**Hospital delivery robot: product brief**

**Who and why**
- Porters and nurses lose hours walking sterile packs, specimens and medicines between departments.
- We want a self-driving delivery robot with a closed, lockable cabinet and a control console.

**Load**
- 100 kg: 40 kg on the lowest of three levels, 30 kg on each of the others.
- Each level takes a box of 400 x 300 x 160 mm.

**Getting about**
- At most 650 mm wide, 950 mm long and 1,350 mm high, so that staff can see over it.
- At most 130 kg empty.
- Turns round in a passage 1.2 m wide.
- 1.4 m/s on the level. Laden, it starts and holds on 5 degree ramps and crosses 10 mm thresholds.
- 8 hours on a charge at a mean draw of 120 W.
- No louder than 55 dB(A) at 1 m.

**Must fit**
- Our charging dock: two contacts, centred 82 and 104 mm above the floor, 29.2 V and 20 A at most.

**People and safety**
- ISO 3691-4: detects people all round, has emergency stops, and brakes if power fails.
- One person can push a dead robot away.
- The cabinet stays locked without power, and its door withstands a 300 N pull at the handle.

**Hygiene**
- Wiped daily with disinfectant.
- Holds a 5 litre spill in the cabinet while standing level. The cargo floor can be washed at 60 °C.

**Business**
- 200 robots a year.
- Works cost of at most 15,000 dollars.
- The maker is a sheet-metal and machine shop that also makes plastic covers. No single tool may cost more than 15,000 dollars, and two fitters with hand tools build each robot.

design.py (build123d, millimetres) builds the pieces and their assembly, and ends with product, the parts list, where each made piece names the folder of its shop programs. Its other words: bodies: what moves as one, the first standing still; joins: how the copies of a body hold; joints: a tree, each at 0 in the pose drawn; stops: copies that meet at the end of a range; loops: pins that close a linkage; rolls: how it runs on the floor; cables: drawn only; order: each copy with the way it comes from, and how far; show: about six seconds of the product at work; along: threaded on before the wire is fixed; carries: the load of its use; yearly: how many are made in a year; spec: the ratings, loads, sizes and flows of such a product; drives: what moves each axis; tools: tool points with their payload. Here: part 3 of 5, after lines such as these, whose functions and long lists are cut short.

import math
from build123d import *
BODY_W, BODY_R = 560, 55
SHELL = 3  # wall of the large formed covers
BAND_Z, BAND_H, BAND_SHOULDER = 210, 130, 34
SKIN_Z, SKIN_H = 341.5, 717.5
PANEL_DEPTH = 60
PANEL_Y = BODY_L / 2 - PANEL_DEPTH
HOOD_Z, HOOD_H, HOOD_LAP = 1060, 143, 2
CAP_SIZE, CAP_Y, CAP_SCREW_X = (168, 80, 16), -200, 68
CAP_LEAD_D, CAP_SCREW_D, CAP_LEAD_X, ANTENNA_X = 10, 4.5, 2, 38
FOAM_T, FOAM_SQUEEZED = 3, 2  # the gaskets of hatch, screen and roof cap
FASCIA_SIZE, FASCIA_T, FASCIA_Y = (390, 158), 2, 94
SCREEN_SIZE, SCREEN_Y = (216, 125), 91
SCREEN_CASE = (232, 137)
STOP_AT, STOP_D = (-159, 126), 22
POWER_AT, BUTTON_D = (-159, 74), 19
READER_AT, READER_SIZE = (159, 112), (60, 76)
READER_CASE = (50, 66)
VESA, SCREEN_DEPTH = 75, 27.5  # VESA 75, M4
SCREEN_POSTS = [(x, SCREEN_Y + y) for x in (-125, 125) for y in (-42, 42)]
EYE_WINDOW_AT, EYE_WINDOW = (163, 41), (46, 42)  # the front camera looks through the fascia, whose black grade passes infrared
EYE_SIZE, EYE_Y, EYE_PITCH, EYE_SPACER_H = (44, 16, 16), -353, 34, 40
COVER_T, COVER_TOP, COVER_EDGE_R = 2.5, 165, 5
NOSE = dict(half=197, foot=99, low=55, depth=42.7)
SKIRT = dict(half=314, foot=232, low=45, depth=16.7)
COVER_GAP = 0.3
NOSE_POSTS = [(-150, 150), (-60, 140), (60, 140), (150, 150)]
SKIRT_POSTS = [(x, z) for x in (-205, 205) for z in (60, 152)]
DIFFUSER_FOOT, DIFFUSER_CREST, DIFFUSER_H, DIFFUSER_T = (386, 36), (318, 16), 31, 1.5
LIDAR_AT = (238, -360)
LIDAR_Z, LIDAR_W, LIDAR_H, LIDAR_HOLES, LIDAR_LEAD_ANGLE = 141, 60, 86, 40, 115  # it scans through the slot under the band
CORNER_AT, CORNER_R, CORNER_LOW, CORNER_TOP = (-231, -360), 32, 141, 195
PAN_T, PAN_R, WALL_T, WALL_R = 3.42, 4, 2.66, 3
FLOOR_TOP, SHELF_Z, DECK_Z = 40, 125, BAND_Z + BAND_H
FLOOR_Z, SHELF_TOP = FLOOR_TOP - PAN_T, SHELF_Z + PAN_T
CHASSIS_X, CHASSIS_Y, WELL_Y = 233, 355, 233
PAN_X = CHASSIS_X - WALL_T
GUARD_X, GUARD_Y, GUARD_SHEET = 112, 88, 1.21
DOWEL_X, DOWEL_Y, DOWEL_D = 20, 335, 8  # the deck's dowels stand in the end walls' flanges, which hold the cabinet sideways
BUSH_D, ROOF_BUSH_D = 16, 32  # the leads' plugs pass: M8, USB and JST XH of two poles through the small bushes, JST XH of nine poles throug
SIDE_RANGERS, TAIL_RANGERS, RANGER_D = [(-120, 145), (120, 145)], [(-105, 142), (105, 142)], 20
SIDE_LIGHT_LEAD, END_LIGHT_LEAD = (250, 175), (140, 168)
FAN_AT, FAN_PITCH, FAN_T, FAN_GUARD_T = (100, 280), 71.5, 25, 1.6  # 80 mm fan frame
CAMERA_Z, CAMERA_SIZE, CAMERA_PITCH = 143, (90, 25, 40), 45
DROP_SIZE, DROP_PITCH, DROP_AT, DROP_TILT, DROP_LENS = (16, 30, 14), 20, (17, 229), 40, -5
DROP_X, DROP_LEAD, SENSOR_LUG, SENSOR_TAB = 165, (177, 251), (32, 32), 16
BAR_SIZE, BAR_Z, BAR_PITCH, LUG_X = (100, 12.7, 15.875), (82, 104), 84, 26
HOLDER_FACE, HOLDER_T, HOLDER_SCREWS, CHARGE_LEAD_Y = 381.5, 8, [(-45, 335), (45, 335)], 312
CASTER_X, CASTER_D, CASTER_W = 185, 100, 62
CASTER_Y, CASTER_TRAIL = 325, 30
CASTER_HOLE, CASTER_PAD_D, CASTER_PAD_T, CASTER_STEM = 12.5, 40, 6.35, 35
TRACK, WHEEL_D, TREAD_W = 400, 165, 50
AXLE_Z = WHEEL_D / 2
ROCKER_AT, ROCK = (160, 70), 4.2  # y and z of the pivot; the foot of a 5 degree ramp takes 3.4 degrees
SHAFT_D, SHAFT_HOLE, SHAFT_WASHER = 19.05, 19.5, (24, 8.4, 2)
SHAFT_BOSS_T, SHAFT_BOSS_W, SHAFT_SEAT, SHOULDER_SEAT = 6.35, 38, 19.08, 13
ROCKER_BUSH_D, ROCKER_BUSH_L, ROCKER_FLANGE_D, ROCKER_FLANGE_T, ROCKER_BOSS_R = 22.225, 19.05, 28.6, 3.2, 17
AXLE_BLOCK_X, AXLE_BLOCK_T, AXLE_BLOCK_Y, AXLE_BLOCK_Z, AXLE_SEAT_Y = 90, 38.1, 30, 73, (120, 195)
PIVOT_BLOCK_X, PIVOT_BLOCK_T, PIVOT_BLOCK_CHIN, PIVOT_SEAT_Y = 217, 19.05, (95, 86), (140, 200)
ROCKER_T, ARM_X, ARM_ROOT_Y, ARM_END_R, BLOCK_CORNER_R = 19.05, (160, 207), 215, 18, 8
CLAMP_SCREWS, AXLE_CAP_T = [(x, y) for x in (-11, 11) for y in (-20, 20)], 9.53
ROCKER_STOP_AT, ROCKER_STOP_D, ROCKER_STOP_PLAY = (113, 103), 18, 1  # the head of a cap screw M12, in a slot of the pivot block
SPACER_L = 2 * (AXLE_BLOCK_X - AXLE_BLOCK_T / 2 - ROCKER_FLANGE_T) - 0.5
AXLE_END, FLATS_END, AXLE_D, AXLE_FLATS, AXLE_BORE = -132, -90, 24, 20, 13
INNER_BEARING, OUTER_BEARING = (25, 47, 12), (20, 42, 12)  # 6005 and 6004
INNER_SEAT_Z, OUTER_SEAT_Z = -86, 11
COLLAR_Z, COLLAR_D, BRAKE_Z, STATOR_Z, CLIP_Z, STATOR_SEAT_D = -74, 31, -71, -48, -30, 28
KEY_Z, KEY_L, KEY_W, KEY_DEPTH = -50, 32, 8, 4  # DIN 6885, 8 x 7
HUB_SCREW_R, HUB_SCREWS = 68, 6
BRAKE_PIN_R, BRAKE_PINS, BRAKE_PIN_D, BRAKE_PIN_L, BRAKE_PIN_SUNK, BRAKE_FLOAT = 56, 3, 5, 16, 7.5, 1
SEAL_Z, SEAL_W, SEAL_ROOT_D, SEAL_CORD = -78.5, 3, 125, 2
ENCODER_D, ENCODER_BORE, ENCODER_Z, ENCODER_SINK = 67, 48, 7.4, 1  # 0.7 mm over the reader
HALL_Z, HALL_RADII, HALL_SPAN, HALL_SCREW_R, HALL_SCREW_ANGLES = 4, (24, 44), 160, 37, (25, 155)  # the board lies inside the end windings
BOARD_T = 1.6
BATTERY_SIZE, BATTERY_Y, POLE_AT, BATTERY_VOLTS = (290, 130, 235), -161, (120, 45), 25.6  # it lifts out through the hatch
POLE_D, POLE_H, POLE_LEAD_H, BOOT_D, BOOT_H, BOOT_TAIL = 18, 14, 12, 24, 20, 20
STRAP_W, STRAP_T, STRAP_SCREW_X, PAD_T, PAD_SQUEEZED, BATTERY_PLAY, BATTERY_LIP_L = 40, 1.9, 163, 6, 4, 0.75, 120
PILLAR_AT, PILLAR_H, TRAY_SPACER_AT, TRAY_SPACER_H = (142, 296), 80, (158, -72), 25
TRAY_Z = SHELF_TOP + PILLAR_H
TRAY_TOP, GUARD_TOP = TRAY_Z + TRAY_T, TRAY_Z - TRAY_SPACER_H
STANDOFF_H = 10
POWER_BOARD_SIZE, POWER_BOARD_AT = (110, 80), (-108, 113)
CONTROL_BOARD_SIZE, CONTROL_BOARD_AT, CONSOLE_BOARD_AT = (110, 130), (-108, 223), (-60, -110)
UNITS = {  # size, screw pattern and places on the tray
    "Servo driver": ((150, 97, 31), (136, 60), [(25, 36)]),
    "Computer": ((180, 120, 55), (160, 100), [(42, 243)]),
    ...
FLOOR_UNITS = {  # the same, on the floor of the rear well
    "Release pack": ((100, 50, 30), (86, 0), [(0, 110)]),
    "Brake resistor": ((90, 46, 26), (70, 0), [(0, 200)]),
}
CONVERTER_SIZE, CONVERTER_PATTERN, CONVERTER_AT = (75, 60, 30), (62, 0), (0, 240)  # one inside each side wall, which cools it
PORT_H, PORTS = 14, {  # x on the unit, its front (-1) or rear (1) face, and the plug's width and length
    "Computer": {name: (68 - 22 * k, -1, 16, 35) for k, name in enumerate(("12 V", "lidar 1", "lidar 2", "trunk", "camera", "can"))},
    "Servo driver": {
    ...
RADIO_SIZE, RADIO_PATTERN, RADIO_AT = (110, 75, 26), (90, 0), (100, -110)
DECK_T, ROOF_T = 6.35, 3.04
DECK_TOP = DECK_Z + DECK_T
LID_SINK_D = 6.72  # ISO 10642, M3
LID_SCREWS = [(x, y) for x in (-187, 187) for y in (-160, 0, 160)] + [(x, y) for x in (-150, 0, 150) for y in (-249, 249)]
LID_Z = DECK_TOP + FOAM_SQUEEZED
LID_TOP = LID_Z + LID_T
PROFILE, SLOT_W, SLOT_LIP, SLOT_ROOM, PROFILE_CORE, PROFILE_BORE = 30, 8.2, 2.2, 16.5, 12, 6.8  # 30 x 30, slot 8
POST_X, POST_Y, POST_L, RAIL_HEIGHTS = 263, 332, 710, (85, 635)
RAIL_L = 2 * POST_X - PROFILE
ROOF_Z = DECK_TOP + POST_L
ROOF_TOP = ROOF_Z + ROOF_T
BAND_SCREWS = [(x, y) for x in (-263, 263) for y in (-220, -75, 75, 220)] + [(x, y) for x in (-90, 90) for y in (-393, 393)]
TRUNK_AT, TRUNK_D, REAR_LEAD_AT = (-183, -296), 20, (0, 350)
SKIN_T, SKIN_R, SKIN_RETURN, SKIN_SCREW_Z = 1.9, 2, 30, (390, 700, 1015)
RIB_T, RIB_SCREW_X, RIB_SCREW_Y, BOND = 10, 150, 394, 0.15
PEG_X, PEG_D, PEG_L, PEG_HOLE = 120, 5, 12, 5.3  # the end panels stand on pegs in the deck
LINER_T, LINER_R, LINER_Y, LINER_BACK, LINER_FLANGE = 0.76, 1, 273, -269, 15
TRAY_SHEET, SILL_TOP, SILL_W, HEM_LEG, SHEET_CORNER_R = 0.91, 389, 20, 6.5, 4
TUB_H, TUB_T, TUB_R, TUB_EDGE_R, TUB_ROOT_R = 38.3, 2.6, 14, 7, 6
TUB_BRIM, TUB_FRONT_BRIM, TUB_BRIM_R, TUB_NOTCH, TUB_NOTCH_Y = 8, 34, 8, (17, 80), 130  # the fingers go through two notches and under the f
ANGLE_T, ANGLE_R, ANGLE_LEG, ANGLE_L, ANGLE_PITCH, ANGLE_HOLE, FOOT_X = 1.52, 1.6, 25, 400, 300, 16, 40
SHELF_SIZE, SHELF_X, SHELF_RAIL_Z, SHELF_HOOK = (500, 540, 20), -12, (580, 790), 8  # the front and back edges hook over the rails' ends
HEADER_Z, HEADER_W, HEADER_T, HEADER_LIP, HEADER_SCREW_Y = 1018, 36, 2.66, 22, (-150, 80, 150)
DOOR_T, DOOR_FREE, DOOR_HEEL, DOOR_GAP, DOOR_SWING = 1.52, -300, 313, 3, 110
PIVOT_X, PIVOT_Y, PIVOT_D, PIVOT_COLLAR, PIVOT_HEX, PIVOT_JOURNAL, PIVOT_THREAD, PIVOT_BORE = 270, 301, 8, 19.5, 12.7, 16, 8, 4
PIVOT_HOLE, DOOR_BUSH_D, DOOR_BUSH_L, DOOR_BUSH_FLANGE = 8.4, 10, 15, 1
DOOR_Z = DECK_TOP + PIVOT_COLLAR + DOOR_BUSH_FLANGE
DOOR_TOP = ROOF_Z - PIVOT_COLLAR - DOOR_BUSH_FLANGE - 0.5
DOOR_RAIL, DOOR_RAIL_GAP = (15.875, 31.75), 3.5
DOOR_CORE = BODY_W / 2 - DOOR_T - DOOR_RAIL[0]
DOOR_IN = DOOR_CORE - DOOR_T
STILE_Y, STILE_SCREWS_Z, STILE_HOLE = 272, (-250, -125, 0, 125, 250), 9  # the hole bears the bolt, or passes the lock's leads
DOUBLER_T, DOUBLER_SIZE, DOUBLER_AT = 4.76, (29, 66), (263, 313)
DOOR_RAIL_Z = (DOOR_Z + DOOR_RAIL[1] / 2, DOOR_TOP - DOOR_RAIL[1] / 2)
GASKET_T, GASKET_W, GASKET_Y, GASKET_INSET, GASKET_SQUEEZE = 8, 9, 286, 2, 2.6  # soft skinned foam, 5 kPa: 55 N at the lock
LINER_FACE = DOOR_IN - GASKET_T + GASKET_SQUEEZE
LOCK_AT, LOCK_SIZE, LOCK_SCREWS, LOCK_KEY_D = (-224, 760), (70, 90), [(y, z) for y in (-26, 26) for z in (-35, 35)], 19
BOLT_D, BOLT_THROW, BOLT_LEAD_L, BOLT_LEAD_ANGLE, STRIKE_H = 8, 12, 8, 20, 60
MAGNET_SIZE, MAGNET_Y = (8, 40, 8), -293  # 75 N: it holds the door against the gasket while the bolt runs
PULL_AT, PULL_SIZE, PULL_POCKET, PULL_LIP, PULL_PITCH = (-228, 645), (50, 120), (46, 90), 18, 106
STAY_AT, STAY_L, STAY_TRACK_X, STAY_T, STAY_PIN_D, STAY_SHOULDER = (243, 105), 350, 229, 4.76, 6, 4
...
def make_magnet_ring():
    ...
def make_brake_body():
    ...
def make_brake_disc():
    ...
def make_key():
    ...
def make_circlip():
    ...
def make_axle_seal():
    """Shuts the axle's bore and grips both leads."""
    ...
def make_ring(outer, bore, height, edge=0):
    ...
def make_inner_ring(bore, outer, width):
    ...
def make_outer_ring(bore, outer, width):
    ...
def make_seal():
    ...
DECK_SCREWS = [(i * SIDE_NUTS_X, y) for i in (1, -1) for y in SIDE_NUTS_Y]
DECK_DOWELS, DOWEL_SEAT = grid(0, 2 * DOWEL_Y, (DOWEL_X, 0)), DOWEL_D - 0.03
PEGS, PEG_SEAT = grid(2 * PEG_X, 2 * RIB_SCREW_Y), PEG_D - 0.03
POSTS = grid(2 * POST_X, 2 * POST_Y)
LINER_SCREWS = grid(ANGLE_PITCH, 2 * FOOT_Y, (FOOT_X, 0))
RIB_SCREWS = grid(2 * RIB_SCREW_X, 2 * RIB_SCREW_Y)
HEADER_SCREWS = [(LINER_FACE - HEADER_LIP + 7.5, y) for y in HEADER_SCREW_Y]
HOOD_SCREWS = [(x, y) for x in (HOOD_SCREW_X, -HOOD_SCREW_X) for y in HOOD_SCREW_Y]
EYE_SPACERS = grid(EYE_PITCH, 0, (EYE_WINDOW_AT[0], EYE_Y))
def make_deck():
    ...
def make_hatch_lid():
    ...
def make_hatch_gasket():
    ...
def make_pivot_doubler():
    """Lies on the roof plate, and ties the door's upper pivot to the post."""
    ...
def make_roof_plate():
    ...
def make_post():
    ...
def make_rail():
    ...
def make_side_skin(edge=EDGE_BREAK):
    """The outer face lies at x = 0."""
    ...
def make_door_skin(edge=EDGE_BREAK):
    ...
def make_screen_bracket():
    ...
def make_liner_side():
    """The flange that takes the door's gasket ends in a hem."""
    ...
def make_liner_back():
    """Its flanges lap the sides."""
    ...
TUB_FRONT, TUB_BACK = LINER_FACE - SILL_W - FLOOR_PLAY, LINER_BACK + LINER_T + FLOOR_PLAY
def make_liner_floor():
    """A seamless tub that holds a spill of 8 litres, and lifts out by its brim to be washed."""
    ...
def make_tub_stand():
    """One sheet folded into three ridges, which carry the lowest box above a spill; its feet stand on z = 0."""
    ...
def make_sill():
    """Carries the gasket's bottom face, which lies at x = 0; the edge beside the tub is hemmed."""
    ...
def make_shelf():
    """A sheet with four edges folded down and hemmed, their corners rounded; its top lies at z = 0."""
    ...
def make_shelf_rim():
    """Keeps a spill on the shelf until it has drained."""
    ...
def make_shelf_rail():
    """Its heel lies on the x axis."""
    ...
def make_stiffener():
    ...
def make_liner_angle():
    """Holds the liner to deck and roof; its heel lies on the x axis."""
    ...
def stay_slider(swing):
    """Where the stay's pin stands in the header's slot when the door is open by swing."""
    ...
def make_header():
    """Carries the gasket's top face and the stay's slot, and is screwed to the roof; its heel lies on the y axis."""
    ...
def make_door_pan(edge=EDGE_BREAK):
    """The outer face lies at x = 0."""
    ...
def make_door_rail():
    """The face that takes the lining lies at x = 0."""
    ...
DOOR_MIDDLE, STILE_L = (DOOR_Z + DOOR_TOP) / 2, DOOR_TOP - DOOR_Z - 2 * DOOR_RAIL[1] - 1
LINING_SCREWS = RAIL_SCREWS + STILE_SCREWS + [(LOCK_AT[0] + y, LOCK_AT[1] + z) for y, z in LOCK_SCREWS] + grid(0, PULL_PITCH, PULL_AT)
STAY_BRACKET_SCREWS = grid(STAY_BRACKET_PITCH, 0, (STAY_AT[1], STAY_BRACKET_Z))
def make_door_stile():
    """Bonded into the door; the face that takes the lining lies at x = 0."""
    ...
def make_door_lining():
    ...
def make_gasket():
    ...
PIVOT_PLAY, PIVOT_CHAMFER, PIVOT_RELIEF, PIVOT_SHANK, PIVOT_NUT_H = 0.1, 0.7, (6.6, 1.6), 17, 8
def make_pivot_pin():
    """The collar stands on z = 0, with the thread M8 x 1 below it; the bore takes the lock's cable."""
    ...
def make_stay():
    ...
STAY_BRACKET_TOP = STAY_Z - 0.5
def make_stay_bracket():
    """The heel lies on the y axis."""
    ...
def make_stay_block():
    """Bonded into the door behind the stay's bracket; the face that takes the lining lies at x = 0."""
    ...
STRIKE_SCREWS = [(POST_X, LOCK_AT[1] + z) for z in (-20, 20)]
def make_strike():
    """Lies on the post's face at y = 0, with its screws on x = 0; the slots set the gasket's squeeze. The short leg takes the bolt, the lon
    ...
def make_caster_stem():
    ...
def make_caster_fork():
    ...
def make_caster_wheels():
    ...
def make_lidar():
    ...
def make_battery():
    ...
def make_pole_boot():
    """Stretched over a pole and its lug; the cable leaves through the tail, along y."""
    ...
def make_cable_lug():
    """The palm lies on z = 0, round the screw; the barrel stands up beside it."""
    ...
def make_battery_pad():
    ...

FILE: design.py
def make_unit(size, pattern, fins=0, poles=0, ports=()):
    """A cased unit with M4 threads in its base, and cooling fins or two terminals on top. Its plugs stand in their sockets."""
    length, width, height = size
    with BuildPart() as unit:
        Box(*size, align=ON)
        fillet(unit.edges().filter_by(Axis.Z), 3)
        if fins:
            with Locations((0, 0, height)):
                with GridLocations((length - 16) / fins, 0, fins, 1):
                    Box((length - 16) / fins - 2.5, width, height / 4, align=UNDER, mode=Mode.SUBTRACT)
        if poles:
            with Locations((0, 0, height)):
                Box(length, width - 2 * poles, 6, align=UNDER, mode=Mode.SUBTRACT)
        for x, side, plug_w, plug_l in ports:
            with Locations((x, side * (width + plug_l) / 2, PORT_H)):
                Box(plug_w, plug_l, 12)
        drill(4, 8, [at(x, y, 0, DOWN) for x, y in grid(*pattern)])
    return unit.part


def make_fan():
    with BuildPart() as fan:
        with BuildSketch():
            RectangleRounded(80, 80, 4)
            Circle(38, mode=Mode.SUBTRACT)
            Circle(16)
            with PolarLocations(26, 7):
                Rectangle(28, 5, rotation=20)
            with Locations(*grid(FAN_PITCH, FAN_PITCH)):
                Circle(2, mode=Mode.SUBTRACT)
        extrude(amount=FAN_T)
    return fan.part


def make_fan_guard():
    with BuildPart() as guard:
        with BuildSketch():
            for r in range(38, 5, -7):
                Circle(r + 0.8)
                Circle(r - 0.8, mode=Mode.SUBTRACT)
            for angle in (45, 135):
                Rectangle(FAN_PITCH * math.sqrt(2), 3.2, rotation=angle)
            with Locations(*grid(FAN_PITCH, FAN_PITCH)):
                Circle(4.2)
                Circle(CLEAR[4] / 2, mode=Mode.SUBTRACT)
        extrude(amount=FAN_GUARD_T)
    return guard.part


def make_speaker():
    with BuildPart() as speaker:
        with BuildSketch():
            RectangleRounded(80, 80, 4)
            with Locations(*grid(FAN_PITCH, FAN_PITCH)):
                Circle(2, mode=Mode.SUBTRACT)
        extrude(amount=8)
        Cone(38, 20, 25, align=ON)
        Cone(34, 10, 12, align=ON, mode=Mode.SUBTRACT)
    return speaker.part


def make_camera():
    with BuildPart() as camera:
        with BuildSketch():
            RectangleRounded(*CAMERA_SIZE[:2], 8)
        extrude(amount=CAMERA_SIZE[2])
        drill(10, 1, [Pos(x, 0, CAMERA_SIZE[2]) for x in (-28, 0, 28)])
        drill(3, 8, [at(x, y, 0, DOWN) for x, y in grid(CAMERA_PITCH, 0)])
    return camera.part


def make_drop_sensor():
    """It looks along x, and is screwed on by either side."""
    depth, _, width = DROP_SIZE
    with BuildPart() as sensor:
        Box(*DROP_SIZE)
        drill(8, 1, [at(depth / 2, DROP_LENS, 0, RIGHT)])
        drill(3, width, [Pos(x, y, width / 2) for x, y in grid(0, DROP_PITCH)])
    return sensor.part


def make_front_camera():
    with BuildPart() as camera:
        Box(*EYE_SIZE, align=ON)
        drill(8, 1, [at(x, -EYE_SIZE[1] / 2, EYE_SIZE[2] / 2, FRONT) for x in (-7, 7)])
        drill(3, 8, [at(x, y, 0, DOWN) for x, y in grid(EYE_PITCH, 0)])
    return camera.part


def make_stud_spacer(height):
    """M3, with its stud at the top."""
    with BuildPart() as spacer:
        with BuildSketch():
            RegularPolygon(2.75, 6, major_radius=False)
        extrude(amount=height)
        extrude(*ring(3, 0, height, height + 6))
        drill(3, 8, [at(0, 0, 0, DOWN)])
    return spacer.part


def make_ranger():
    with BuildPart() as ranger:
        extrude(*ring(RANGER_D + 0.6, 0, -16, 0))
        extrude(*ring(RANGER_D + 4, 0, 0, 1.5))
        chamfer(top_edges(ranger), 1)
    return ranger.part


def make_led_strip():
    with BuildPart() as strip:
        Box(300, 10, 1, align=ON)
        with GridLocations(17, 0, 15, 1):
            Box(5, 5, 2.5, align=ON)
        with Locations((END_LIGHT_LEAD[0], 0)):
            Box(12, 10, 6, align=ON)  # the lead is moulded on
    return strip.part


def make_side_light():
    with BuildPart() as light:
        Box(600, 11, 22, align=ON)
        fillet(light.edges().filter_by(Axis.X).group_by(Axis.Z)[-1].sort_by(Axis.Y)[0], 8)
    return light.part


def make_screen():
    with BuildPart() as screen:
        with BuildSketch(Plane.XY.offset(-FOAM_SQUEEZED)):
            RectangleRounded(*SCREEN_CASE, 4)
        extrude(amount=FOAM_SQUEEZED - SCREEN_DEPTH)
        with BuildSketch(Plane.XY.offset(-FOAM_SQUEEZED)):
            RectangleRounded(*SCREEN_SIZE, 2)
        extrude(amount=FOAM_SQUEEZED + FASCIA_T)
        drill(4, 8, [at(x, y, -SCREEN_DEPTH, DOWN) for x, y in grid(VESA, VESA)])
    return screen.part


def make_reader():
    with BuildPart() as reader:
        with BuildSketch():
            RectangleRounded(*READER_SIZE, 3)
        extrude(amount=4)
        chamfer(top_edges(reader), 0.8)
        with Locations((0, 0, 4)):
            Box(READER_SIZE[0], 2.5, 2, align=UNDER, mode=Mode.SUBTRACT)
        with Locations((0, -READER_SIZE[1] / 4, 4)):
            with GridLocations(13, 10.5, 4, 3):
                Box(10, 8, 0.6, align=ON)
        with BuildSketch():
            RectangleRounded(*READER_CASE, 4)
        extrude(amount=-25)
    return reader.part


def make_stop_button():
    with BuildPart() as button:
        extrude(*ring(STOP_D, 0, -40, 0))
        extrude(*ring(28, 0, 0, 5))
        extrude(*ring(18, 0, 5, 10))
        extrude(*ring(32, 0, 10, 19))
        fillet(top_edges(button), 6)
    return button.part


def make_push_button():
    with BuildPart() as button:
        extrude(*ring(BUTTON_D, 0, -32, 0))
        extrude(*ring(22, 0, 0, 2))
        chamfer(top_edges(button), 1)
        extrude(*ring(15, 0, 2, 3))
    return button.part


def make_key_switch():
    with BuildPart() as switch:
        add(make_push_button())
        with Locations((0, 0, 3)):
            Box(2, 9, 8, align=UNDER, mode=Mode.SUBTRACT)
    return switch.part


def make_trunk_socket():
    with BuildPart() as socket:
        extrude(*ring(TRUNK_D, 0, -14, 0))
        with BuildSketch():
            RegularPolygon(12, 6, major_radius=False)
        extrude(amount=5)
        extrude(*ring(20, 0, 5, 32))
    return socket.part


def make_lock_case():
    """x and y lie in the door's face; the back lies at z = 0."""
    depth = DOOR_RAIL[0]
    with BuildPart() as case:
        Box(*LOCK_SIZE, depth, align=ON)
        extrude(*ring(LOCK_KEY_D, 0, depth, depth + DOOR_T + 1))
        with Locations((0, 0, depth + DOOR_T + 1)):
            Box(2, 9, 3, align=UNDER, mode=Mode.SUBTRACT)
        drill(BOLT_D + 0.2, 20 + BOLT_THROW, [at(-LOCK_SIZE[0] / 2, 0, PIVOT_X - DOOR_CORE, LEFT)])
        drill(4, 9, [at(x, y, 0, DOWN) for x, y in LOCK_SCREWS])
    return case.part


def make_lock_bolt():
    """Its bevel draws the door in over the last of the gasket's squeeze."""
    tip, axis = DOOR_FREE - BOLT_THROW - LOCK_AT[0], PIVOT_X - DOOR_CORE
    crest = axis + BOLT_D / 2
    with BuildPart() as bolt:
        with Locations(at(tip, 0, axis, RIGHT)):
            Cylinder(BOLT_D / 2, 20 - LOCK_SIZE[0] / 2 - tip, align=ON)
        with BuildSketch(Plane.XZ):
            Polygon((tip, crest), (tip, crest - BOLT_LEAD_L * math.tan(math.radians(BOLT_LEAD_ANGLE))), (tip + BOLT_LEAD_L, crest), align=None)
        extrude(amount=BOLT_D, both=True, mode=Mode.SUBTRACT)
    return bolt.part


def make_door_magnet():
    with BuildPart() as magnet:
        Box(*MAGNET_SIZE, align=UNDER)
    return magnet.part


def make_pull():
    """The fingers hook behind the lip; two screws through the lining take their pull."""
    (width, height), (pocket_w, pocket_h), depth = PULL_SIZE, PULL_POCKET, BODY_W / 2 - DOOR_CORE
    with BuildPart() as pull:
        with BuildSketch():
            RectangleRounded(width + 8, height + 8, 9)
        extrude(amount=2)
        with BuildSketch():
            RectangleRounded(width, height, 5)
        extrude(amount=-depth)
        with BuildSketch():
            RectangleRounded(pocket_w, pocket_h, 3)
        extrude(amount=1.5 - depth, mode=Mode.SUBTRACT)
        with BuildSketch():
            with Locations((PULL_LIP / 2, 0)):
                RectangleRounded(pocket_w - PULL_LIP, pocket_h, 3)
        extrude(amount=2, mode=Mode.SUBTRACT)
        chamfer(top_edges(pull), 0.8)
        drill(4, 9, [at(x, y, -depth, DOWN) for x, y in grid(0, PULL_PITCH)])
    return pull.part


def make_roof_grommet():
    """Shuts the hole under the roof cap, and grips both antenna leads."""
    with BuildPart() as grommet:
        extrude(*ring(CAP_LEAD_D + 1, 0, -SHELL - 1, 0))
        extrude(*ring(CAP_LEAD_D + 5, 0, 0, 1.5))
        drill(1.8, 2 * SHELL, [Pos(x, y, 1.5) for x, y in grid(2 * CAP_LEAD_X, 0)])
    return grommet.part


def make_antenna():
    with BuildPart() as antenna:
        Box(40, 24, 4, align=ON)
    return antenna.part


def make_flanged_bush(outer, bore, length, flange, flange_t):
    """The flange stands on z = 0."""
    with BuildPart() as bush:
        extrude(*ring(outer, bore, -length, 0))
        chamfer(bush.faces().sort_by(Axis.Z)[0].outer_wire().edges(), 0.4)
        extrude(*ring(flange, bore, 0, flange_t))
    return bush.part


def make_pillar(height):
    with BuildPart() as pillar:
        with BuildSketch():
            RegularPolygon(5, 6, major_radius=False)
        extrude(amount=height)
        drill(5, 12, [at(0, 0, 0, DOWN), at(0, 0, height)])
    return pillar.part


def make_bonded_post(length):
    """Its foot is bonded at z = 0; the M4 thread opens at the far end."""
    with BuildPart() as post:
        extrude(*ring(13, 0, -2, 0))
        extrude(*ring(9, 0, -length, -2))
        drill(4, 12, [at(0, 0, -length, DOWN)])
    return post.part

# ---------------------------------------------------------------- Standard parts
def make_button_screw(d, length):
    head, height, key = {3: (5.7, 1.65, 2), 4: (7.6, 2.2, 2.5), 5: (9.5, 2.75, 3), 6: (10.5, 3.3, 4), 8: (14, 4.4, 5)}[d]
    with BuildPart() as screw:
        with BuildSketch(Plane.XZ):
            with BuildLine():
                Polyline((0.22 * head, height), (0, height), (0, -length), (d / 2 - 0.4, -length), (d / 2, 0.4 - length), (d / 2, 0), (head / 2, 0), (head / 2, 0.15 * height))
                RadiusArc((head / 2, 0.15 * height), (0.22 * head, height), -0.6 * head)
            make_face()
        revolve(axis=Axis.Z)
        with BuildSketch(Plane.XY.offset(height)):
            RegularPolygon(key / 2, 6, major_radius=False)
        extrude(amount=-0.6 * height, mode=Mode.SUBTRACT)
    return screw.part


def make_flanged_screw(d, length, flange, flange_t):
    with BuildPart() as screw:
        add(make_button_screw(d, length))
        extrude(*ring(flange, 0, 0, flange_t))
    return screw.part


def make_cap_screw(d, length, head, key):
    with BuildPart() as screw:
        extrude(*ring(d, 0, -length, 0))
        extrude(*ring(head, 0, 0, d))
        with BuildSketch(Plane.XY.offset(d)):
            RegularPolygon(key / 2, 6, major_radius=False)
        extrude(amount=-d / 2, mode=Mode.SUBTRACT)
    return screw.part


def make_countersunk_screw(d, length, head, key):
    with BuildPart() as screw:
        with BuildSketch(Plane.XZ):
            Polygon((0, 0), (0, -length), (d / 2, -length), (d / 2, (d - head) / 2), (head / 2, 0), align=None)
        revolve(axis=Axis.Z)
        with BuildSketch():
            RegularPolygon(key / 2, 6, major_radius=False)
        extrude(amount=-0.4 * d, mode=Mode.SUBTRACT)
    return screw.part


def make_tapping_screw():
    with BuildPart() as screw:
        with BuildSketch(Plane.XZ):
            Polygon((0, -13), (0.35, -13), (1.75, -10.2), (1.75, 0), (3.3, 0), (3.3, 1.7), (2.25, 2.9), (0, 2.9), align=None)
        revolve(axis=Axis.Z)
        with Locations((0, 0, 2.9)):
            Box(3.6, 0.8, 1.6, align=UNDER, mode=Mode.SUBTRACT)
            Box(0.8, 3.6, 1.6, align=UNDER, mode=Mode.SUBTRACT)
    return screw.part


def make_shoulder_screw(shoulder):
    with BuildPart() as screw:
        extrude(*ring(5, 0, -STAY_T, 0))
        extrude(*ring(STAY_PIN_D, 0, 0, shoulder))
        extrude(*ring(11, 0, shoulder, shoulder + 3))
        with BuildSketch(Plane.XY.offset(shoulder + 3)):
            RegularPolygon(1.5, 6, major_radius=False)
        extrude(amount=-2, mode=Mode.SUBTRACT)
    return screw.part


def make_screw_retainer():
    """Clinched into the sheet above z = 0; the lip of its cup keeps the screw's head in."""
    (cup_d, cup_h), head_d = CAPTIVE_CUP, CAPTIVE_HEAD[0]
    with BuildPart() as retainer:
        extrude(*ring(cup_d, head_d - 2 * CAPTIVE_FLOAT, -cup_h, -CAPTIVE_SEAT))
        chamfer(retainer.faces().sort_by(Axis.Z)[0].outer_wire().edges(), 1)
        extrude(*ring(head_d + 2 * CAPTIVE_FLOAT, 0, 1 - cup_h, -CAPTIVE_SEAT), mode=Mode.SUBTRACT)
        extrude(*ring(cup_d, 4 + 2 * CAPTIVE_FLOAT, -CAPTIVE_SEAT, 0))
        extrude(*ring(CAPTIVE_D + 0.08, 4 + 2 * CAPTIVE_FLOAT, 0, ROOF_T))
    return retainer.part


def make_captive_screw():
    """As driven home on its retainer's seat; until then it springs back into the cup."""
    head_d, head_h = CAPTIVE_HEAD
    with BuildPart() as screw:
        extrude(*ring(4, 0, -CAPTIVE_SEAT, ROOF_T + 6))
        extrude(*ring(head_d, 0, -CAPTIVE_SEAT - head_h, -CAPTIVE_SEAT))
        with BuildSketch(Plane.XY.offset(-CAPTIVE_SEAT - head_h)):
            RegularPolygon(1.5, 6, major_radius=False)
        extrude(amount=1.8, mode=Mode.SUBTRACT)
    return screw.part


def make_nut(d, flats, height, collar=0):
    with BuildPart() as nut:
        with BuildSketch():
            RegularPolygon(flats / 2, 6, major_radius=False)
        extrude(amount=height)
        if collar:
            extrude(*ring(flats - 1.5, 0, height, height + collar))
        Hole(d / 2)
    return nut.part


def make_clinch_nut(d):
    shank, body, height = CLINCH[d]
    with BuildPart() as nut:
        extrude(*ring(shank, d, -0.9, 0))
        extrude(*ring(body, d, 0, height))
    return nut.part


def make_slot_nut():
    """Its face bears on the profile's lips at z = 0."""
    with BuildPart() as nut:
        with BuildSketch(Plane.XZ):
            Polygon((-7, 0), (-7, -2.5), (-4, -5.5), (4, -5.5), (7, -2.5), (7, 0), (3.9, 0), (3.9, 1.2), (-3.9, 1.2), (-3.9, 0), align=None)
        extrude(amount=10, both=True)
        Hole(2.5)
    return nut.part


def make_insert():
    with BuildPart() as insert:
        extrude(*ring(INSERT_D, 4, -8, 0))
    return insert.part


def make_dowel(d, length):
    with BuildPart() as dowel:
        Cylinder(d / 2, length, align=ON)
        chamfer(dowel.edges().filter_by(GeomType.CIRCLE), d / 10)
    return dowel.part


# ---------------------------------------------------------------- Places
HALF_TURN, FLIP = Rot(0, 0, 180), Rot(180, 0, 0)
SIDES = [Location(), HALF_TURN]  # right then left, or front then rear


def both(*places):
    return [side * place for side in SIDES for place in places]


def on(frame, spots, z=0, flipped=False):
    return [frame * Pos(x, y, z) * (FLIP if flipped else Location()) for x, y in spots]


def facing(origin, way):
    """A frame on an upright face: z out of it, y up."""
    return Location(Plane(origin, x_dir=Vector(UP).cross(Vector(way)), z_dir=way))


WORLD = Location()
HUB = facing((TRACK / 2, 0, AXLE_Z), RIGHT)
SIGNS = (1, -1)
AXLE_BLOCKS, PIVOT_BLOCKS = ([facing((s * x, 0, 0), RIGHT) for s in SIGNS] for x in (AXLE_BLOCK_X, PIVOT_BLOCK_X))
ROCKER_BUSHES = [at(s * x, *ROCKER_AT, (s * way, 0, 0)) for s in SIGNS for x, way in ((AXLE_BLOCK_X - AXLE_BLOCK_T / 2, -1), (PIVOT_BLOCK_X + PIVOT_BLOCK_T / 2, 1))]
BOSS_X = CHASSIS_X + SHAFT_BOSS_T
SHAFT_END = at(-BOSS_X, *ROCKER_AT, LEFT)
ROCKER_TOP, AXLE_CAP_Z = SHELF_Z + ROCKER_T, AXLE_Z - AXLE_FLATS / 2 - AXLE_CAP_T
SENSOR_LUGS = both(*[facing((s * DROP_X, -CHASSIS_Y, 0), LEFT) for s in SIGNS])
SENSOR_SEATS = [lug * DROP_POSE * turn for lug, turn in zip(SENSOR_LUGS, 2 * [WORLD, FLIP])]  # z looks toward the middle
FRONT_WALL, SIDE_WALL = facing((0, -CHASSIS_Y, 0), FRONT), facing((CHASSIS_X, 0, 0), RIGHT)
REAR_WALL = HALF_TURN * FRONT_WALL
CONVERTERS = both(SIDE_WALL * Pos(*CONVERTER_AT, -WALL_T) * FLIP)  # 12 V on the right, 24 V on the left
BATTERY_TOP = FLOOR_TOP + STRAP_T + BATTERY_SIZE[2]
POLE_X, POLE_Y, POLE_Z = POLE_AT[0], BATTERY_Y + POLE_AT[1], BATTERY_TOP + POLE_LEAD_H
POLE_TERMINAL = (UNITS["Minus bar"][2][0][0], UNITS["Minus bar"][2][0][1] - 30)  # where a pole's cable comes down
BOOTS = [Pos(s * POLE_X, POLE_Y, BATTERY_TOP) * Rot(0, 0, -s * math.degrees(math.atan2(POLE_TERMINAL[0] - POLE_X, POLE_TERMINAL[1] - POLE_Y))) for s in SIGNS]
NOSE_FACE, SKIRT_FACE = COVER_GAP + NOSE["depth"], COVER_GAP + SKIRT["depth"]
NOSE_LEDGE = Pos(0, -CHASSIS_Y - COVER_GAP, COVER_TOP) * Rot(3, 0, 0) * Pos(0, -DIFFUSER_FOOT[1] / 2 - 1, 0)
SKIRT_LEDGE = Pos(CHASSIS_X + COVER_GAP, 0, COVER_TOP) * Rot(0, 0, 90) * Rot(3, 0, 0) * Pos(0, -6.5, 0)
CASTERS = FRONT_CASTERS + REAR_CASTERS[::-1]  # the last two ride on the right and the left rocker
BARS = [facing((0, HOLDER_FACE, z), FRONT) * turn for z, turn in zip(BAR_Z, (HALF_TURN, WORLD))]
CONSOLE = Pos(0, 0, HOOD_Z) * SLOPE.location
REAR_PANEL = facing((0, PANEL_Y, SKIN_Z + SKIN_H / 2), BACK)
REAR_RIBS = [Pos(0, PANEL_Y, z) for z in (DECK_TOP, DECK_TOP + (POST_L - RIB_T) / 2, ROOF_Z - RIB_T)]
LINING = facing((DOOR_IN, 0, 0), RIGHT)
LOCK = LINING * Pos(*LOCK_AT, DOOR_T)
STAY_PIN = (STAY_TRACK_X, stay_slider(0))
STAY_ANGLE = math.degrees(math.atan2(STAY_PIN[1] - STAY_AT[1], STAY_PIN[0] - STAY_AT[0]))
SKIN_FIXINGS = [facing((i * POST_X, j * (POST_Y + PROFILE / 2), z), (0, j, 0)) for j in (-1, 1) for i in (1, -1) for z in SKIN_SCREW_Z]
STRIKE_FIXINGS = [facing((x, PROFILE / 2 - POST_Y, z), BACK) for x, z in STRIKE_SCREWS]
RAILS = [Pos(0, j * POST_Y, DECK_TOP + z) * Rot(0, 90, 0) * Pos(0, 0, -RAIL_L / 2) for z in RAIL_HEIGHTS for j in (-1, 1)]
LINER = Pos(0, 0, DECK_TOP + POST_L / 2)
LINER_ANGLES = [  # feet, then top brackets
    *[Pos(FOOT_X, 0, DECK_TOP) * side * Pos(0, LINER_Y + LINER_T, 0) for side in SIDES],
    *[Pos(FOOT_X, 0, ROOF_Z) * side * Pos(0, LINER_Y + LINER_T, 0) * Rot(0, 180, 0) for side in SIDES],
]
SHELF_RAILS = [Pos(SHELF_X, 0, z) * side * Pos(0, LINER_Y, 0) * FLIP for z in SHELF_RAIL_Z for side in SIDES]
SHELVES = [Pos(SHELF_X, 0, z + SHELF_SIZE[2]) for z in SHELF_RAIL_Z]
BOARD_STANDOFFS = on(WORLD, TRAY_STANDOFFS, TRAY_Z) + on(WORLD, board_holes(CONTROL_BOARD_SIZE, CONSOLE_BOARD_AT), ROOF_Z)
BOARD_Z, CONSOLE_BOARD_Z = TRAY_Z + STANDOFF_H, ROOF_Z + STANDOFF_H
WALL_BUSHES = [
    *both(*on(SIDE_WALL, [*SIDE_RANGERS, SIDE_LIGHT_LEAD], -WALL_T, True)),
    *on(FRONT_WALL, [END_LIGHT_LEAD, *DROP_LEADS], -WALL_T, True),
    *on(REAR_WALL, [END_LIGHT_LEAD, *DROP_LEADS, *TAIL_RANGERS, (0, CAMERA_Z)], -WALL_T, True),
]

if __name__ == "__main__":
    m4x8, m4x10, m4x16 = make_button_screw(4, 8), make_button_screw(4, 10), make_button_screw(4, 16)
    m3x8, m4x12, m5x8, m5x10 = make_button_screw(3, 8), make_button_screw(4, 12), make_button_screw(5, 8), make_button_screw(5, 10)
    m6x14, m8x20 = make_button_screw(6, 14), make_button_screw(8, 20)
    tapping, clinch_m4, insert = make_tapping_screw(), make_clinch_nut(4), make_insert()
    stop_button, push_button, converter = make_stop_button(), make_push_button(), make_unit(CONVERTER_SIZE, CONVERTER_PATTERN, fins=7)
    fins = {"Servo driver": 14, "Computer": 18, "Brake resistor": 10}
    poles = {"Contactor": 16, "Safety relay": 20, "Main fuse": 18, "Key fuse": 12, "Branch fuse": 12, "Minus bar": 18, "Charge diode": 12}

    def copies(piece, places):
        return [place * piece for place in places]

    def units(name):
        (size, pattern, spots), z = (UNITS[name], TRAY_TOP) if name in UNITS else (FLOOR_UNITS[name], FLOOR_TOP)
        return copies(make_unit(size, pattern, fins.get(name, 0), poles.get(name, 0), PORTS.get(name, {}).values()), on(WORLD, spots, z))

    assembly = Compound(children=[
        make_chassis_pan(),  # Chassis pan-1
        *copies(make_side_wall(), both(Pos(CHASSIS_X, 0, 0))),  # Side wall
        *copies(make_end_wall(), both(Pos(0, -CHASSIS_Y, 0))),  # End wall
        *copies(make_wheel_guard(), SIDES),  # Wheel guard
        SIDE_WALL * make_shaft_boss(),  # Shaft boss-1
        facing((-BOSS_X, 0, 0), RIGHT) * make_shoulder_boss(),  # Shoulder boss-1
        *copies(make_sensor_lug(), SENSOR_LUGS),  # Sensor lug
        *copies(make_clinch_nut(6), on(WORLD, DECK_SCREWS, DECK_Z - WALL_T, True)),  # Deck nut
        *copies(make_clinch_nut(5), on(WORLD, STRAP_SCREWS, FLOOR_Z, True)),  # Strap nut
        *copies(make_flanged_bush(BUSH_D, 13.5, WALL_T, 19, 1.5), WALL_BUSHES),  # Wall bush
        *copies(make_flanged_bush(BUSH_D, 13.5, PAN_T, 19, 1.5), on(WORLD, CHARGE_LEADS, SHELF_TOP)),  # Cable bush
        *copies(make_flanged_bush(ROOF_BUSH_D, 28, ROOF_T, 35, 1.5), on(WORLD, [TRUNK_AT, REAR_LEAD_AT], ROOF_TOP)),  # Roof bush
        *copies(make_caster_stem(), on(WORLD, CASTERS)),  # Caster stem
        *copies(make_caster_fork(), on(WORLD, CASTERS)),  # Caster fork
        *copies(make_caster_wheels(), [at(x, y + CASTER_TRAIL, CASTER_D / 2, RIGHT) for x, y in CASTERS]),  # Caster wheels
        *copies(make_caster_pad(), on(WORLD, FRONT_CASTERS, SHELF_TOP)),  # Caster pad
        *copies(make_nut(12, 18, 10.8, 3.6), on(WORLD, CASTERS[:2], SHELF_TOP + CASTER_PAD_T) + on(WORLD, CASTERS[2:], ROCKER_TOP)),  # Caster nut
        at(-CHASSIS_X, *ROCKER_AT, RIGHT) * make_rocker_shaft(),  # Rocker shaft-1
        at(-SPACER_L / 2, *ROCKER_AT, RIGHT) * make_rocker_spacer(),  # Rocker spacer-1
        SHAFT_END * make_ring(*SHAFT_WASHER),  # Shaft washer-1
        SHAFT_END * Pos(0, 0, SHAFT_WASHER[2]) * make_flanged_screw(8, 20, 17.8, 1.5),  # Shaft screw-1
        *copies(make_cap_screw(12, 16, ROCKER_STOP_D, 10), [at(s * PAN_X, *ROCKER_STOP_AT, (-s, 0, 0)) for s in SIGNS]),  # Rocker stop
        *copies(make_nut(12, 18, 6), [at(s * BOSS_X, *ROCKER_STOP_AT, (s, 0, 0)) for s in SIGNS]),  # Rocker stop nut
        *copies(make_axle_block(), AXLE_BLOCKS),  # Axle block
        *copies(make_pivot_block(), PIVOT_BLOCKS),  # Pivot block
        *copies(make_flanged_bush(ROCKER_BUSH_D + 0.045, SHAFT_D + 0.07, ROCKER_BUSH_L, ROCKER_FLANGE_D, ROCKER_FLANGE_T), ROCKER_BUSHES),  # Rocker bush
        *copies(make_rocker_plate(), [Pos(0, 0, SHELF_Z), Pos(0, 0, ROCKER_TOP) * Rot(0, 180, 0)]),  # Rocker plate
        *copies(make_cap_screw(6, 35, 10, 5), [Pos(s * x, y, ROCKER_TOP) for s in SIGNS for x, y in ROCKER_SCREWS]),  # Rocker screw
        *copies(make_axle_cap(), both(Pos(AXLE_BLOCK_X, 0, AXLE_CAP_Z))),  # Axle cap
        *copies(make_cap_screw(6, 20, 10, 5), both(*on(Pos(AXLE_BLOCK_X, 0, 0), CLAMP_SCREWS, AXLE_CAP_Z, True))),  # Clamp screw
        *copies(make_axle(), both(HUB)),  # Axle
        *copies(make_axle_seal(), both(HUB * Pos(0, 0, AXLE_END))),  # Axle seal
        *copies(make_key(), both(HUB * Pos(0, STATOR_SEAT_D / 2 - KEY_DEPTH, KEY_Z))),  # Key
        *copies(make_brake_body(), both(HUB)),  # Brake body
        *copies(make_brake_disc(), both(HUB)),  # Brake disc
        *copies(make_stator_carrier(), both(HUB)),  # Stator carrier
        *copies(make_stator(), both(HUB)),  # Stator
        *copies(make_stud_spacer(HALL_SPACER_H), both(*on(HUB, HALL_SCREWS, HALL_Z, True))),  # Hall spacer
        *copies(make_circlip(), both(HUB * Pos(0, 0, CLIP_Z))),  # Circlip
        *copies(make_hall_board(), both(HUB * Pos(0, 0, HALL_Z))),  # Hall board
        *copies(m3x8, both(*on(HUB, HALL_SCREWS, HALL_Z + BOARD_T))),  # Hall screw
        *copies(make_inner_ring(*INNER_BEARING), both(HUB * Pos(0, 0, INNER_SEAT_Z))),  # Cover bearing inner
        *copies(make_outer_ring(*INNER_BEARING), both(HUB * Pos(0, 0, INNER_SEAT_Z))),  # Cover bearing outer
        *copies(make_inner_ring(*OUTER_BEARING), both(HUB * Pos(0, 0, OUTER_SEAT_Z))),  # Drum bearing inner
        *copies(make_outer_ring(*OUTER_BEARING), both(HUB * Pos(0, 0, OUTER_SEAT_Z))),  # Drum bearing outer
        *copies(make_drum(), both(HUB)),  # Drum
        *copies(make_tread(), both(HUB)),  # Tread
        *copies(make_magnet_ring(), both(HUB)),  # Magnet ring
        *copies(make_ring(ENCODER_D, ENCODER_BORE, OUTER_SEAT_Z - ENCODER_Z, 0.3), both(HUB * Pos(0, 0, ENCODER_Z))),  # Encoder ring
        *copies(make_hub_cover(), both(HUB)),  # Hub cover
        *copies(make_seal(), both(HUB * Pos(0, 0, SEAL_Z + SEAL_W / 2))),  # Hub seal
        *copies(m4x16, both(*on(HUB, circle_of(HUB_SCREW_R, HUB_SCREWS), INNER_SEAT_Z, True))),  # Hub screw
        *copies(make_dowel(BRAKE_PIN_D, BRAKE_PIN_L), both(*on(HUB, BRAKE_PIN_SPOTS, COLLAR_Z - BRAKE_PIN_SUNK))),  # Brake pin
        *copies(make_lidar_pod(), both(Pos(*LIDAR_AT, SHELF_TOP))),  # Lidar pod
        *copies(make_lidar(), both(Pos(*LIDAR_AT, LIDAR_Z))),  # Lidar
        *copies(m3x8, both(*on(Pos(*LIDAR_AT), LIDAR_SCREWS, LIDAR_Z - POD_FLOOR, True))),  # Lidar screw
        *copies(make_corner_piece(), both(Pos(*CORNER_AT, SHELF_TOP))),  # Corner piece
        *copies(tapping, on(WORLD, CORNER_SCREWS, SHELF_Z, True)),  # Corner screw
        *copies(make_drop_sensor(), [lug * DROP_POSE * Pos(0, 0, -s * (WALL_T + DROP_SIZE[2]) / 2) for lug, s in zip(SENSOR_LUGS, 2 * SIGNS)]),  # Drop sensor
        *copies(m3x8, [place for seat in SENSOR_SEATS for place in on(seat, grid(0, DROP_PITCH), WALL_T / 2)]),  # Drop sensor screw
        Pos(0, HOLDER_FACE, SHELF_Z) * make_charge_holder(),  # Charge holder-1
        *copies(insert, on(WORLD, HOLDER_SCREWS, SHELF_Z)),  # Holder insert
        *copies(m4x10, on(WORLD, HOLDER_SCREWS, SHELF_TOP)),  # Holder screw
        *copies(make_charge_bar(), BARS),  # Charge bar
        *copies(make_cable_lug(), [bar * Pos(LUG_X, 0) for bar in BARS]),  # Cable lug
        *copies(m5x8, [bar * Pos(LUG_X, 0, 1) for bar in BARS]),  # Lug screw
        *copies(m4x16, [at(x, HOLDER_FACE - HOLDER_T, z, FRONT) for z in BAR_Z for x, _ in grid(BAR_PITCH, 0)]),  # Bar screw
        REAR_WALL * Pos(0, CAMERA_Z) * make_camera(),  # Depth camera-1
        *copies(m3x8, on(REAR_WALL, grid(CAMERA_PITCH, 0, (0, CAMERA_Z)), -WALL_T, True)),  # Camera screw
        FRONT_WALL * Pos(*FAN_AT, -WALL_T) * FLIP * make_speaker(),  # Speaker-1
        REAR_WALL * Pos(*FAN_AT, -WALL_T) * FLIP * make_fan(),  # Fan-1
        REAR_WALL * Pos(*FAN_AT, -WALL_T - FAN_T) * FLIP * make_fan_guard(),  # Fan guard-1
        *copies(m4x10, both(*on(FRONT_WALL, grid(FAN_PITCH, FAN_PITCH, FAN_AT))) + on(REAR_WALL, grid(FAN_PITCH, FAN_PITCH, FAN_AT), -WALL_T - FAN_T - FAN_GUARD_T, True)),  # Fan screw
        FRONT_WALL * Pos(0, 0, COVER_GAP) * make_nose(),  # Nose-1
        REAR_WALL * Pos(0, 0, COVER_GAP) * make_tail(),  # Tail-1
        *copies(make_skirt(), both(SIDE_WALL * Pos(0, 0, COVER_GAP))),  # Skirt
        *copies(make_bonded_post(NOSE_FACE - COVER_T), both(*on(FRONT_WALL, NOSE_POSTS, NOSE_FACE - COVER_T))),  # Nose post
        *copies(make_bonded_post(SKIRT_FACE - COVER_T), both(*on(SIDE_WALL, SKIRT_POSTS, SKIRT_FACE - COVER_T))),  # Skirt post
        *copies(m4x12, both(*on(FRONT_WALL, NOSE_POSTS, -WALL_T, True)) + both(*on(SIDE_WALL, SKIRT_POSTS, -WALL_T, True))),  # Cover screw
        *copies(make_ranger(), both(*on(SIDE_WALL, SIDE_RANGERS, SKIRT_FACE)) + on(REAR_WALL, TAIL_RANGERS, NOSE_FACE)),  # Ranger
        *copies(make_led_strip(), both(NOSE_LEDGE * Pos(0, 0, BOND))),  # LED strip
        *copies(make_diffuser(), both(NOSE_LEDGE * Pos(0, 0, BOND))),  # Diffuser
        *copies(make_side_light(), both(SKIRT_LEDGE * Pos(0, 0, BOND))),  # Side light
        Pos(0, BATTERY_Y, FLOOR_TOP) * make_battery_tray(),  # Battery tray-1
        Pos(0, BATTERY_Y, FLOOR_TOP + STRAP_T) * make_battery(),  # Battery-1
        *copies(make_pole_boot(), BOOTS),  # Pole boot
        Pos(0, BATTERY_Y, FLOOR_TOP + STRAP_T) * make_battery_strap(),  # Battery strap-1
        Pos(0, BATTERY_Y, BATTERY_TOP + PAD_SQUEEZED) * make_battery_pad(),  # Battery pad-1
        *copies(m5x10, on(WORLD, STRAP_SCREWS, FLOOR_TOP + 2 * STRAP_T)),  # Strap screw
        *units("Release pack"),  # Release pack
        *units("Brake resistor"),  # Brake resistor
        *copies(m4x10, on(WORLD, FLOOR_UNIT_SCREWS, FLOOR_Z, True)),  # Floor unit screw
        *copies(make_pillar(PILLAR_H), on(WORLD, PILLARS, SHELF_TOP)),  # Pillar
        *copies(make_pillar(TRAY_SPACER_H), on(WORLD, TRAY_SPACERS, GUARD_TOP)),  # Tray spacer
        *copies(m5x10, on(WORLD, PILLARS, SHELF_Z, True) + on(WORLD, TRAY_SPACERS, GUARD_TOP - GUARD_SHEET, True) + on(WORLD, PILLARS + TRAY_SPACERS, TRAY_TOP)),  # Pillar screw
        Pos(0, 0, TRAY_TOP) * make_tray(),  # Tray-1
        *units("Servo driver"),  # Servo driver
        *units("Computer"),  # Computer
        *units("Contactor"),  # Contactor
        *units("Safety relay"),  # Safety relay
        CONVERTERS[0] * converter,  # Converter 12 V-1
        CONVERTERS[1] * converter,  # Converter 24 V-1
        *copies(m4x10, both(*on(SIDE_WALL, grid(*CONVERTER_PATTERN, CONVERTER_AT)))),  # Converter screw
        *units("Inertial unit"),  # Inertial unit
        *units("Main fuse"),  # Main fuse
        *units("Key fuse"),  # Key fuse
        *units("Branch fuse"),  # Branch fuse
        *units("Minus bar"),  # Minus bar
        *units("Charge diode"),  # Charge diode
        *copies(m4x8, on(WORLD, UNIT_SCREWS, TRAY_Z, True)),  # Unit screw
        *copies(make_ring(STANDOFF_D, 3, STANDOFF_H), BOARD_STANDOFFS),  # Board standoff
        Pos(*POWER_BOARD_AT, BOARD_Z) * make_power_board(),  # Power board-1
        *copies(make_control_board(), [Pos(*CONTROL_BOARD_AT, BOARD_Z), Pos(*CONSOLE_BOARD_AT, CONSOLE_BOARD_Z)]),  # Control board
        *copies(m3x8, [place * Pos(0, 0, STANDOFF_H + BOARD_T) for place in BOARD_STANDOFFS]),  # Board screw
        Pos(0, 0, DECK_Z) * make_deck(),  # Deck-1
        *copies(make_dowel(DOWEL_D, 16), on(WORLD, DECK_DOWELS, DECK_TOP - 16)),  # Deck dowel
        *copies(make_dowel(PEG_D, PEG_L), on(WORLD, PEGS, DECK_Z)),  # Panel peg
        *copies(m6x14, on(WORLD, DECK_SCREWS, DECK_TOP)),  # Deck screw
        Pos(0, 0, LID_Z) * make_hatch_lid(),  # Hatch lid-1
        Pos(0, 0, LID_Z - FOAM_T) * make_hatch_gasket(),  # Hatch gasket-1
        *copies(make_countersunk_screw(3, 10, LID_SINK_D, 2), on(WORLD, LID_SCREWS, LID_TOP)),  # Lid screw
        Pos(*TRUNK_AT, DECK_Z) * FLIP * make_trunk_socket(),  # Trunk socket-1
        Pos(0, 0, BAND_Z) * make_band(),  # Band-1
        *copies(m4x8, on(WORLD, BAND_SCREWS, DECK_Z - SHELL, True)),  # Band screw
        *copies(make_post(), on(WORLD, POSTS, DECK_TOP)),  # Post
        *copies(m8x20, on(WORLD, POSTS, DECK_Z, True) + on(WORLD, POSTS[:3], ROOF_TOP) + on(WORLD, POSTS[3:], ROOF_TOP + DOUBLER_T)),  # Post screw
        *copies(make_rail(), RAILS),  # Rail
        *copies(m8x20, [rail * end for rail in RAILS for end in (Pos(0, 0, RAIL_L + SLOT_LIP), Pos(0, 0, -SLOT_LIP) * FLIP)]),  # Rail screw
        *copies(make_liner_side(), [LINER, LINER * FLIP]),  # Liner side
        LINER * make_liner_back(),  # Liner back-1
        Pos((TUB_FRONT + TUB_BACK) / 2, 0, SILL_TOP) * FLIP * make_liner_floor(),  # Liner floor-1
        Pos((TUB_FRONT + TUB_BACK + TUB_BRIM - TUB_FRONT_BRIM) / 2, 0, SILL_TOP - TUB_H + TUB_T) * make_tub_stand(),  # Tub stand-1
        Pos(LINER_FACE, 0, 0) * make_sill(),  # Sill-1

        *copies(make_shelf(), SHELVES),  # Shelf
        *copies(make_shelf_rim(), SHELVES),  # Shelf rim
        *copies(make_stiffener(), [shelf * Pos(0, 0, -TRAY_SHEET) for shelf in SHELVES]),  # Stiffener
        *copies(make_shelf_rail(), SHELF_RAILS),  # Shelf rail
        *copies(make_liner_angle(), LINER_ANGLES),  # Liner angle
        Pos(LINER_FACE, 0, HEADER_Z) * make_header(),  # Header-1
        *copies(clinch_m4, on(WORLD, LINER_SCREWS, ROOF_Z - ANGLE_T, True) + on(WORLD, LINER_SCREWS, DECK_TOP + ANGLE_T)),  # Liner nut
        *copies(clinch_m4, on(WORLD, HEADER_SCREWS, ROOF_Z - HEADER_T, True)),  # Header nut
        *copies(m4x12, on(WORLD, LINER_SCREWS, DECK_Z, True)),  # Liner screw
        *copies(make_slot_nut(), [place * Pos(0, 0, -SLOT_LIP) for place in SKIN_FIXINGS + STRIKE_FIXINGS]),  # Slot nut
        *copies(m5x10, [place * Pos(0, 0, SKIN_T) for place in SKIN_FIXINGS + STRIKE_FIXINGS]),  # Skin screw
        Pos(BODY_W / 2, 0, SKIN_Z) * make_door_skin(),  # Door skin-1
        HALF_TURN * Pos(BODY_W / 2, 0, SKIN_Z) * make_side_skin(),  # Side skin-1
        HALF_TURN * REAR_PANEL * make_front_panel(),  # Front panel-1
        REAR_PANEL * make_rear_panel(),  # Rear panel-1
        *copies(make_panel_rib(), [HALF_TURN * rib for rib in REAR_RIBS] + REAR_RIBS),  # Panel rib
        *copies(insert, on(WORLD, RIB_SCREWS, ROOF_Z)),  # Rib insert
        Pos(0, 0, ROOF_Z) * make_roof_plate(),  # Roof plate-1
        *copies(m4x8, on(WORLD, LINER_SCREWS + HEADER_SCREWS, ROOF_TOP)),  # Roof screw
        *copies(m4x10, on(WORLD, RIB_SCREWS, ROOF_TOP)),  # Rib screw
        Pos(*RADIO_AT, ROOF_TOP) * make_unit(RADIO_SIZE, RADIO_PATTERN, fins=9),  # Radio-1
        *copies(m4x8, on(WORLD, grid(*RADIO_PATTERN, RADIO_AT), ROOF_Z, True)),  # Radio screw
        Pos(EYE_WINDOW_AT[0], EYE_Y, ROOF_TOP + EYE_SPACER_H) * make_front_camera(),  # Front camera-1
        *copies(make_stud_spacer(EYE_SPACER_H), on(WORLD, EYE_SPACERS, ROOF_TOP)),  # Camera spacer
        *copies(m3x8, on(WORLD, EYE_SPACERS, ROOF_Z, True)),  # Spacer screw
        Pos(0, 0, ROOF_TOP) * make_pivot_doubler(),  # Pivot doubler-1
        *copies(make_pivot_pin(), [Pos(PIVOT_X, PIVOT_Y, DECK_TOP) * Rot(0, 0, 30), Pos(PIVOT_X, PIVOT_Y, ROOF_Z) * Rot(0, 0, 30) * FLIP]),  # Pivot pin
        *copies(make_nut(PIVOT_THREAD, 11, PIVOT_NUT_H), [Pos(PIVOT_X, PIVOT_Y, DECK_Z) * Rot(0, 0, 30) * FLIP, Pos(PIVOT_X, PIVOT_Y, ROOF_TOP + DOUBLER_T) * Rot(0, 0, 30)]),  # Pivot nut
        Pos(POST_X, PROFILE / 2 - POST_Y, LOCK_AT[1]) * make_strike(),  # Strike-1
        Pos(BODY_W / 2, 0, DOOR_Z) * make_door_pan(),  # Door pan-1
        *copies(make_door_rail(), [Pos(DOOR_CORE, 0, z) for z in DOOR_RAIL_Z]),  # Door rail
        *copies(make_door_stile(), [Pos(DOOR_CORE, y, DOOR_MIDDLE) for y in (-STILE_Y, STILE_Y)]),  # Door stile
        *copies(make_flanged_bush(DOOR_BUSH_D + 0.08, PIVOT_D, DOOR_BUSH_L, 15, DOOR_BUSH_FLANGE), [at(PIVOT_X, PIVOT_Y, DOOR_Z, DOWN), at(PIVOT_X, PIVOT_Y, DOOR_TOP)]),  # Door bush
        LINING * Pos(0, DOOR_MIDDLE) * make_door_lining(),  # Door lining-1
        *copies(m4x8, on(LINING, LINING_SCREWS, 0, True)),  # Lining screw
        Pos(DOOR_CORE, STAY_AT[1], STAY_BRACKET_Z) * make_stay_block(),  # Stay block-1
        LINING * Pos(0, DOOR_MIDDLE, -GASKET_T) * make_gasket(),  # Gasket-1
        LOCK * make_lock_case(),  # Lock case-1
        LOCK * make_lock_bolt(),  # Lock bolt-1
        LINING * Pos(MAGNET_Y, LOCK_AT[1]) * make_door_magnet(),  # Door magnet-1
        facing((BODY_W / 2, *PULL_AT), RIGHT) * make_pull(),  # Door pull-1
        Pos(DOOR_IN, STAY_AT[1], STAY_BRACKET_TOP) * make_stay_bracket(),  # Stay bracket-1
        *copies(m4x12, on(LINING, STAY_BRACKET_SCREWS, -STAY_BRACKET_T, True)),  # Stay bracket screw
        Pos(*STAY_AT, STAY_Z) * Rot(0, 0, STAY_ANGLE) * make_stay(),  # Stay-1
        at(*STAY_AT, STAY_Z, DOWN) * make_shoulder_screw(STAY_SHOULDER),  # Stay pin-1
        at(*STAY_PIN, STAY_Z + STAY_T) * make_shoulder_screw(SLIDER_SHOULDER),  # Slider pin-1
        *copies(make_ring(*FRICTION_WASHER), [Pos(*STAY_PIN, z) for z in (STAY_Z + STAY_T, HEADER_Z + HEADER_T)]),  # Friction washer
        Pos(*STAY_PIN, HEADER_Z + HEADER_T + FRICTION_WASHER[2]) * make_ring(*FRICTION_WASHER[:2], WAVE_WASHER_T),  # Wave washer-1
        Pos(0, 0, HOOD_Z) * make_hood(),  # Hood-1
        *copies(make_hood_rail(), both(Pos(0, 0, ROOF_TOP))),  # Hood rail
        *copies(insert, on(WORLD, HOOD_SCREWS, ROOF_TOP, True)),  # Hood insert
        *copies(make_screw_retainer(), on(WORLD, HOOD_SCREWS, ROOF_Z)),  # Hood retainer
        *copies(make_captive_screw(), on(WORLD, HOOD_SCREWS, ROOF_Z)),  # Hood screw
        CONSOLE * make_fascia(),  # Fascia-1
        CONSOLE * Pos(0, SCREEN_Y) * make_screen(),  # Screen-1
        CONSOLE * Pos(0, SCREEN_Y, -FOAM_SQUEEZED) * make_screen_gasket(),  # Screen gasket-1
        *copies(make_bonded_post(SCREEN_DEPTH - SHELL), on(CONSOLE, SCREEN_POSTS, -SHELL)),  # Screen post
        CONSOLE * Pos(0, SCREEN_Y, -SCREEN_DEPTH) * make_screen_bracket(),  # Screen bracket-1
        *copies(m4x10, on(CONSOLE, SCREEN_POSTS, -SCREEN_DEPTH - SKIN_T, True)),  # Screen post screw
        *copies(m4x8, on(CONSOLE, grid(VESA, VESA, (0, SCREEN_Y)), -SCREEN_DEPTH - SKIN_T, True)),  # Screen screw
        CONSOLE * Pos(*READER_AT, FASCIA_T) * make_reader(),  # Reader-1
        *copies(stop_button, [CONSOLE * Pos(*STOP_AT, FASCIA_T), REAR_PANEL * Pos(*REAR_CONTROLS[0], PANEL_DEPTH)]),  # Stop button
        *copies(make_nut(STOP_D, 27, 5), on(CONSOLE, [STOP_AT], -SHELL, True) + on(REAR_PANEL, REAR_CONTROLS[:1], PANEL_DEPTH - SHELL, True)),  # Stop button nut
        *copies(push_button, [CONSOLE * Pos(*POWER_AT, FASCIA_T), REAR_PANEL * Pos(*REAR_CONTROLS[1], PANEL_DEPTH)]),  # Push button
        REAR_PANEL * Pos(*REAR_CONTROLS[2], PANEL_DEPTH) * make_key_switch(),  # Key switch-1
        *copies(make_nut(BUTTON_D, 22, 3), on(CONSOLE, [POWER_AT], -SHELL, True) + on(REAR_PANEL, REAR_CONTROLS[1:], PANEL_DEPTH - SHELL, True)),  # Button nut
        Pos(0, CAP_Y, HOOD_Z + HOOD_H) * make_roof_cap(),  # Roof cap-1
        Pos(0, CAP_Y, HOOD_Z + HOOD_H + FOAM_SQUEEZED - FOAM_T) * make_cap_gasket(),  # Cap gasket-1
        Pos(0, CAP_Y, HOOD_Z + HOOD_H) * make_roof_grommet(),  # Roof grommet-1
        *copies(tapping, on(WORLD, grid(2 * CAP_SCREW_X, 0, (0, CAP_Y)), HOOD_Z + HOOD_H - SHELL, True)),  # Roof cap screw
        *copies(make_antenna(), on(WORLD, grid(2 * ANTENNA_X, 0, (0, CAP_Y)), HOOD_Z + HOOD_H)),  # Antenna
    ])


# ---------------------------------------------------------------- The product
WHITE, COVER_WHITE, BLACK, BLUE_LIGHT = "#e4e3da paint", "#e4e3da plastic", "#16171f plastic", "#19c3ff plastic"
STEEL, STAINLESS, SHEET_ALUMINIUM = "mild steel S235", "stainless steel 304", "aluminium 5052-H32"
SIDE_NAMES = ("right", "left")
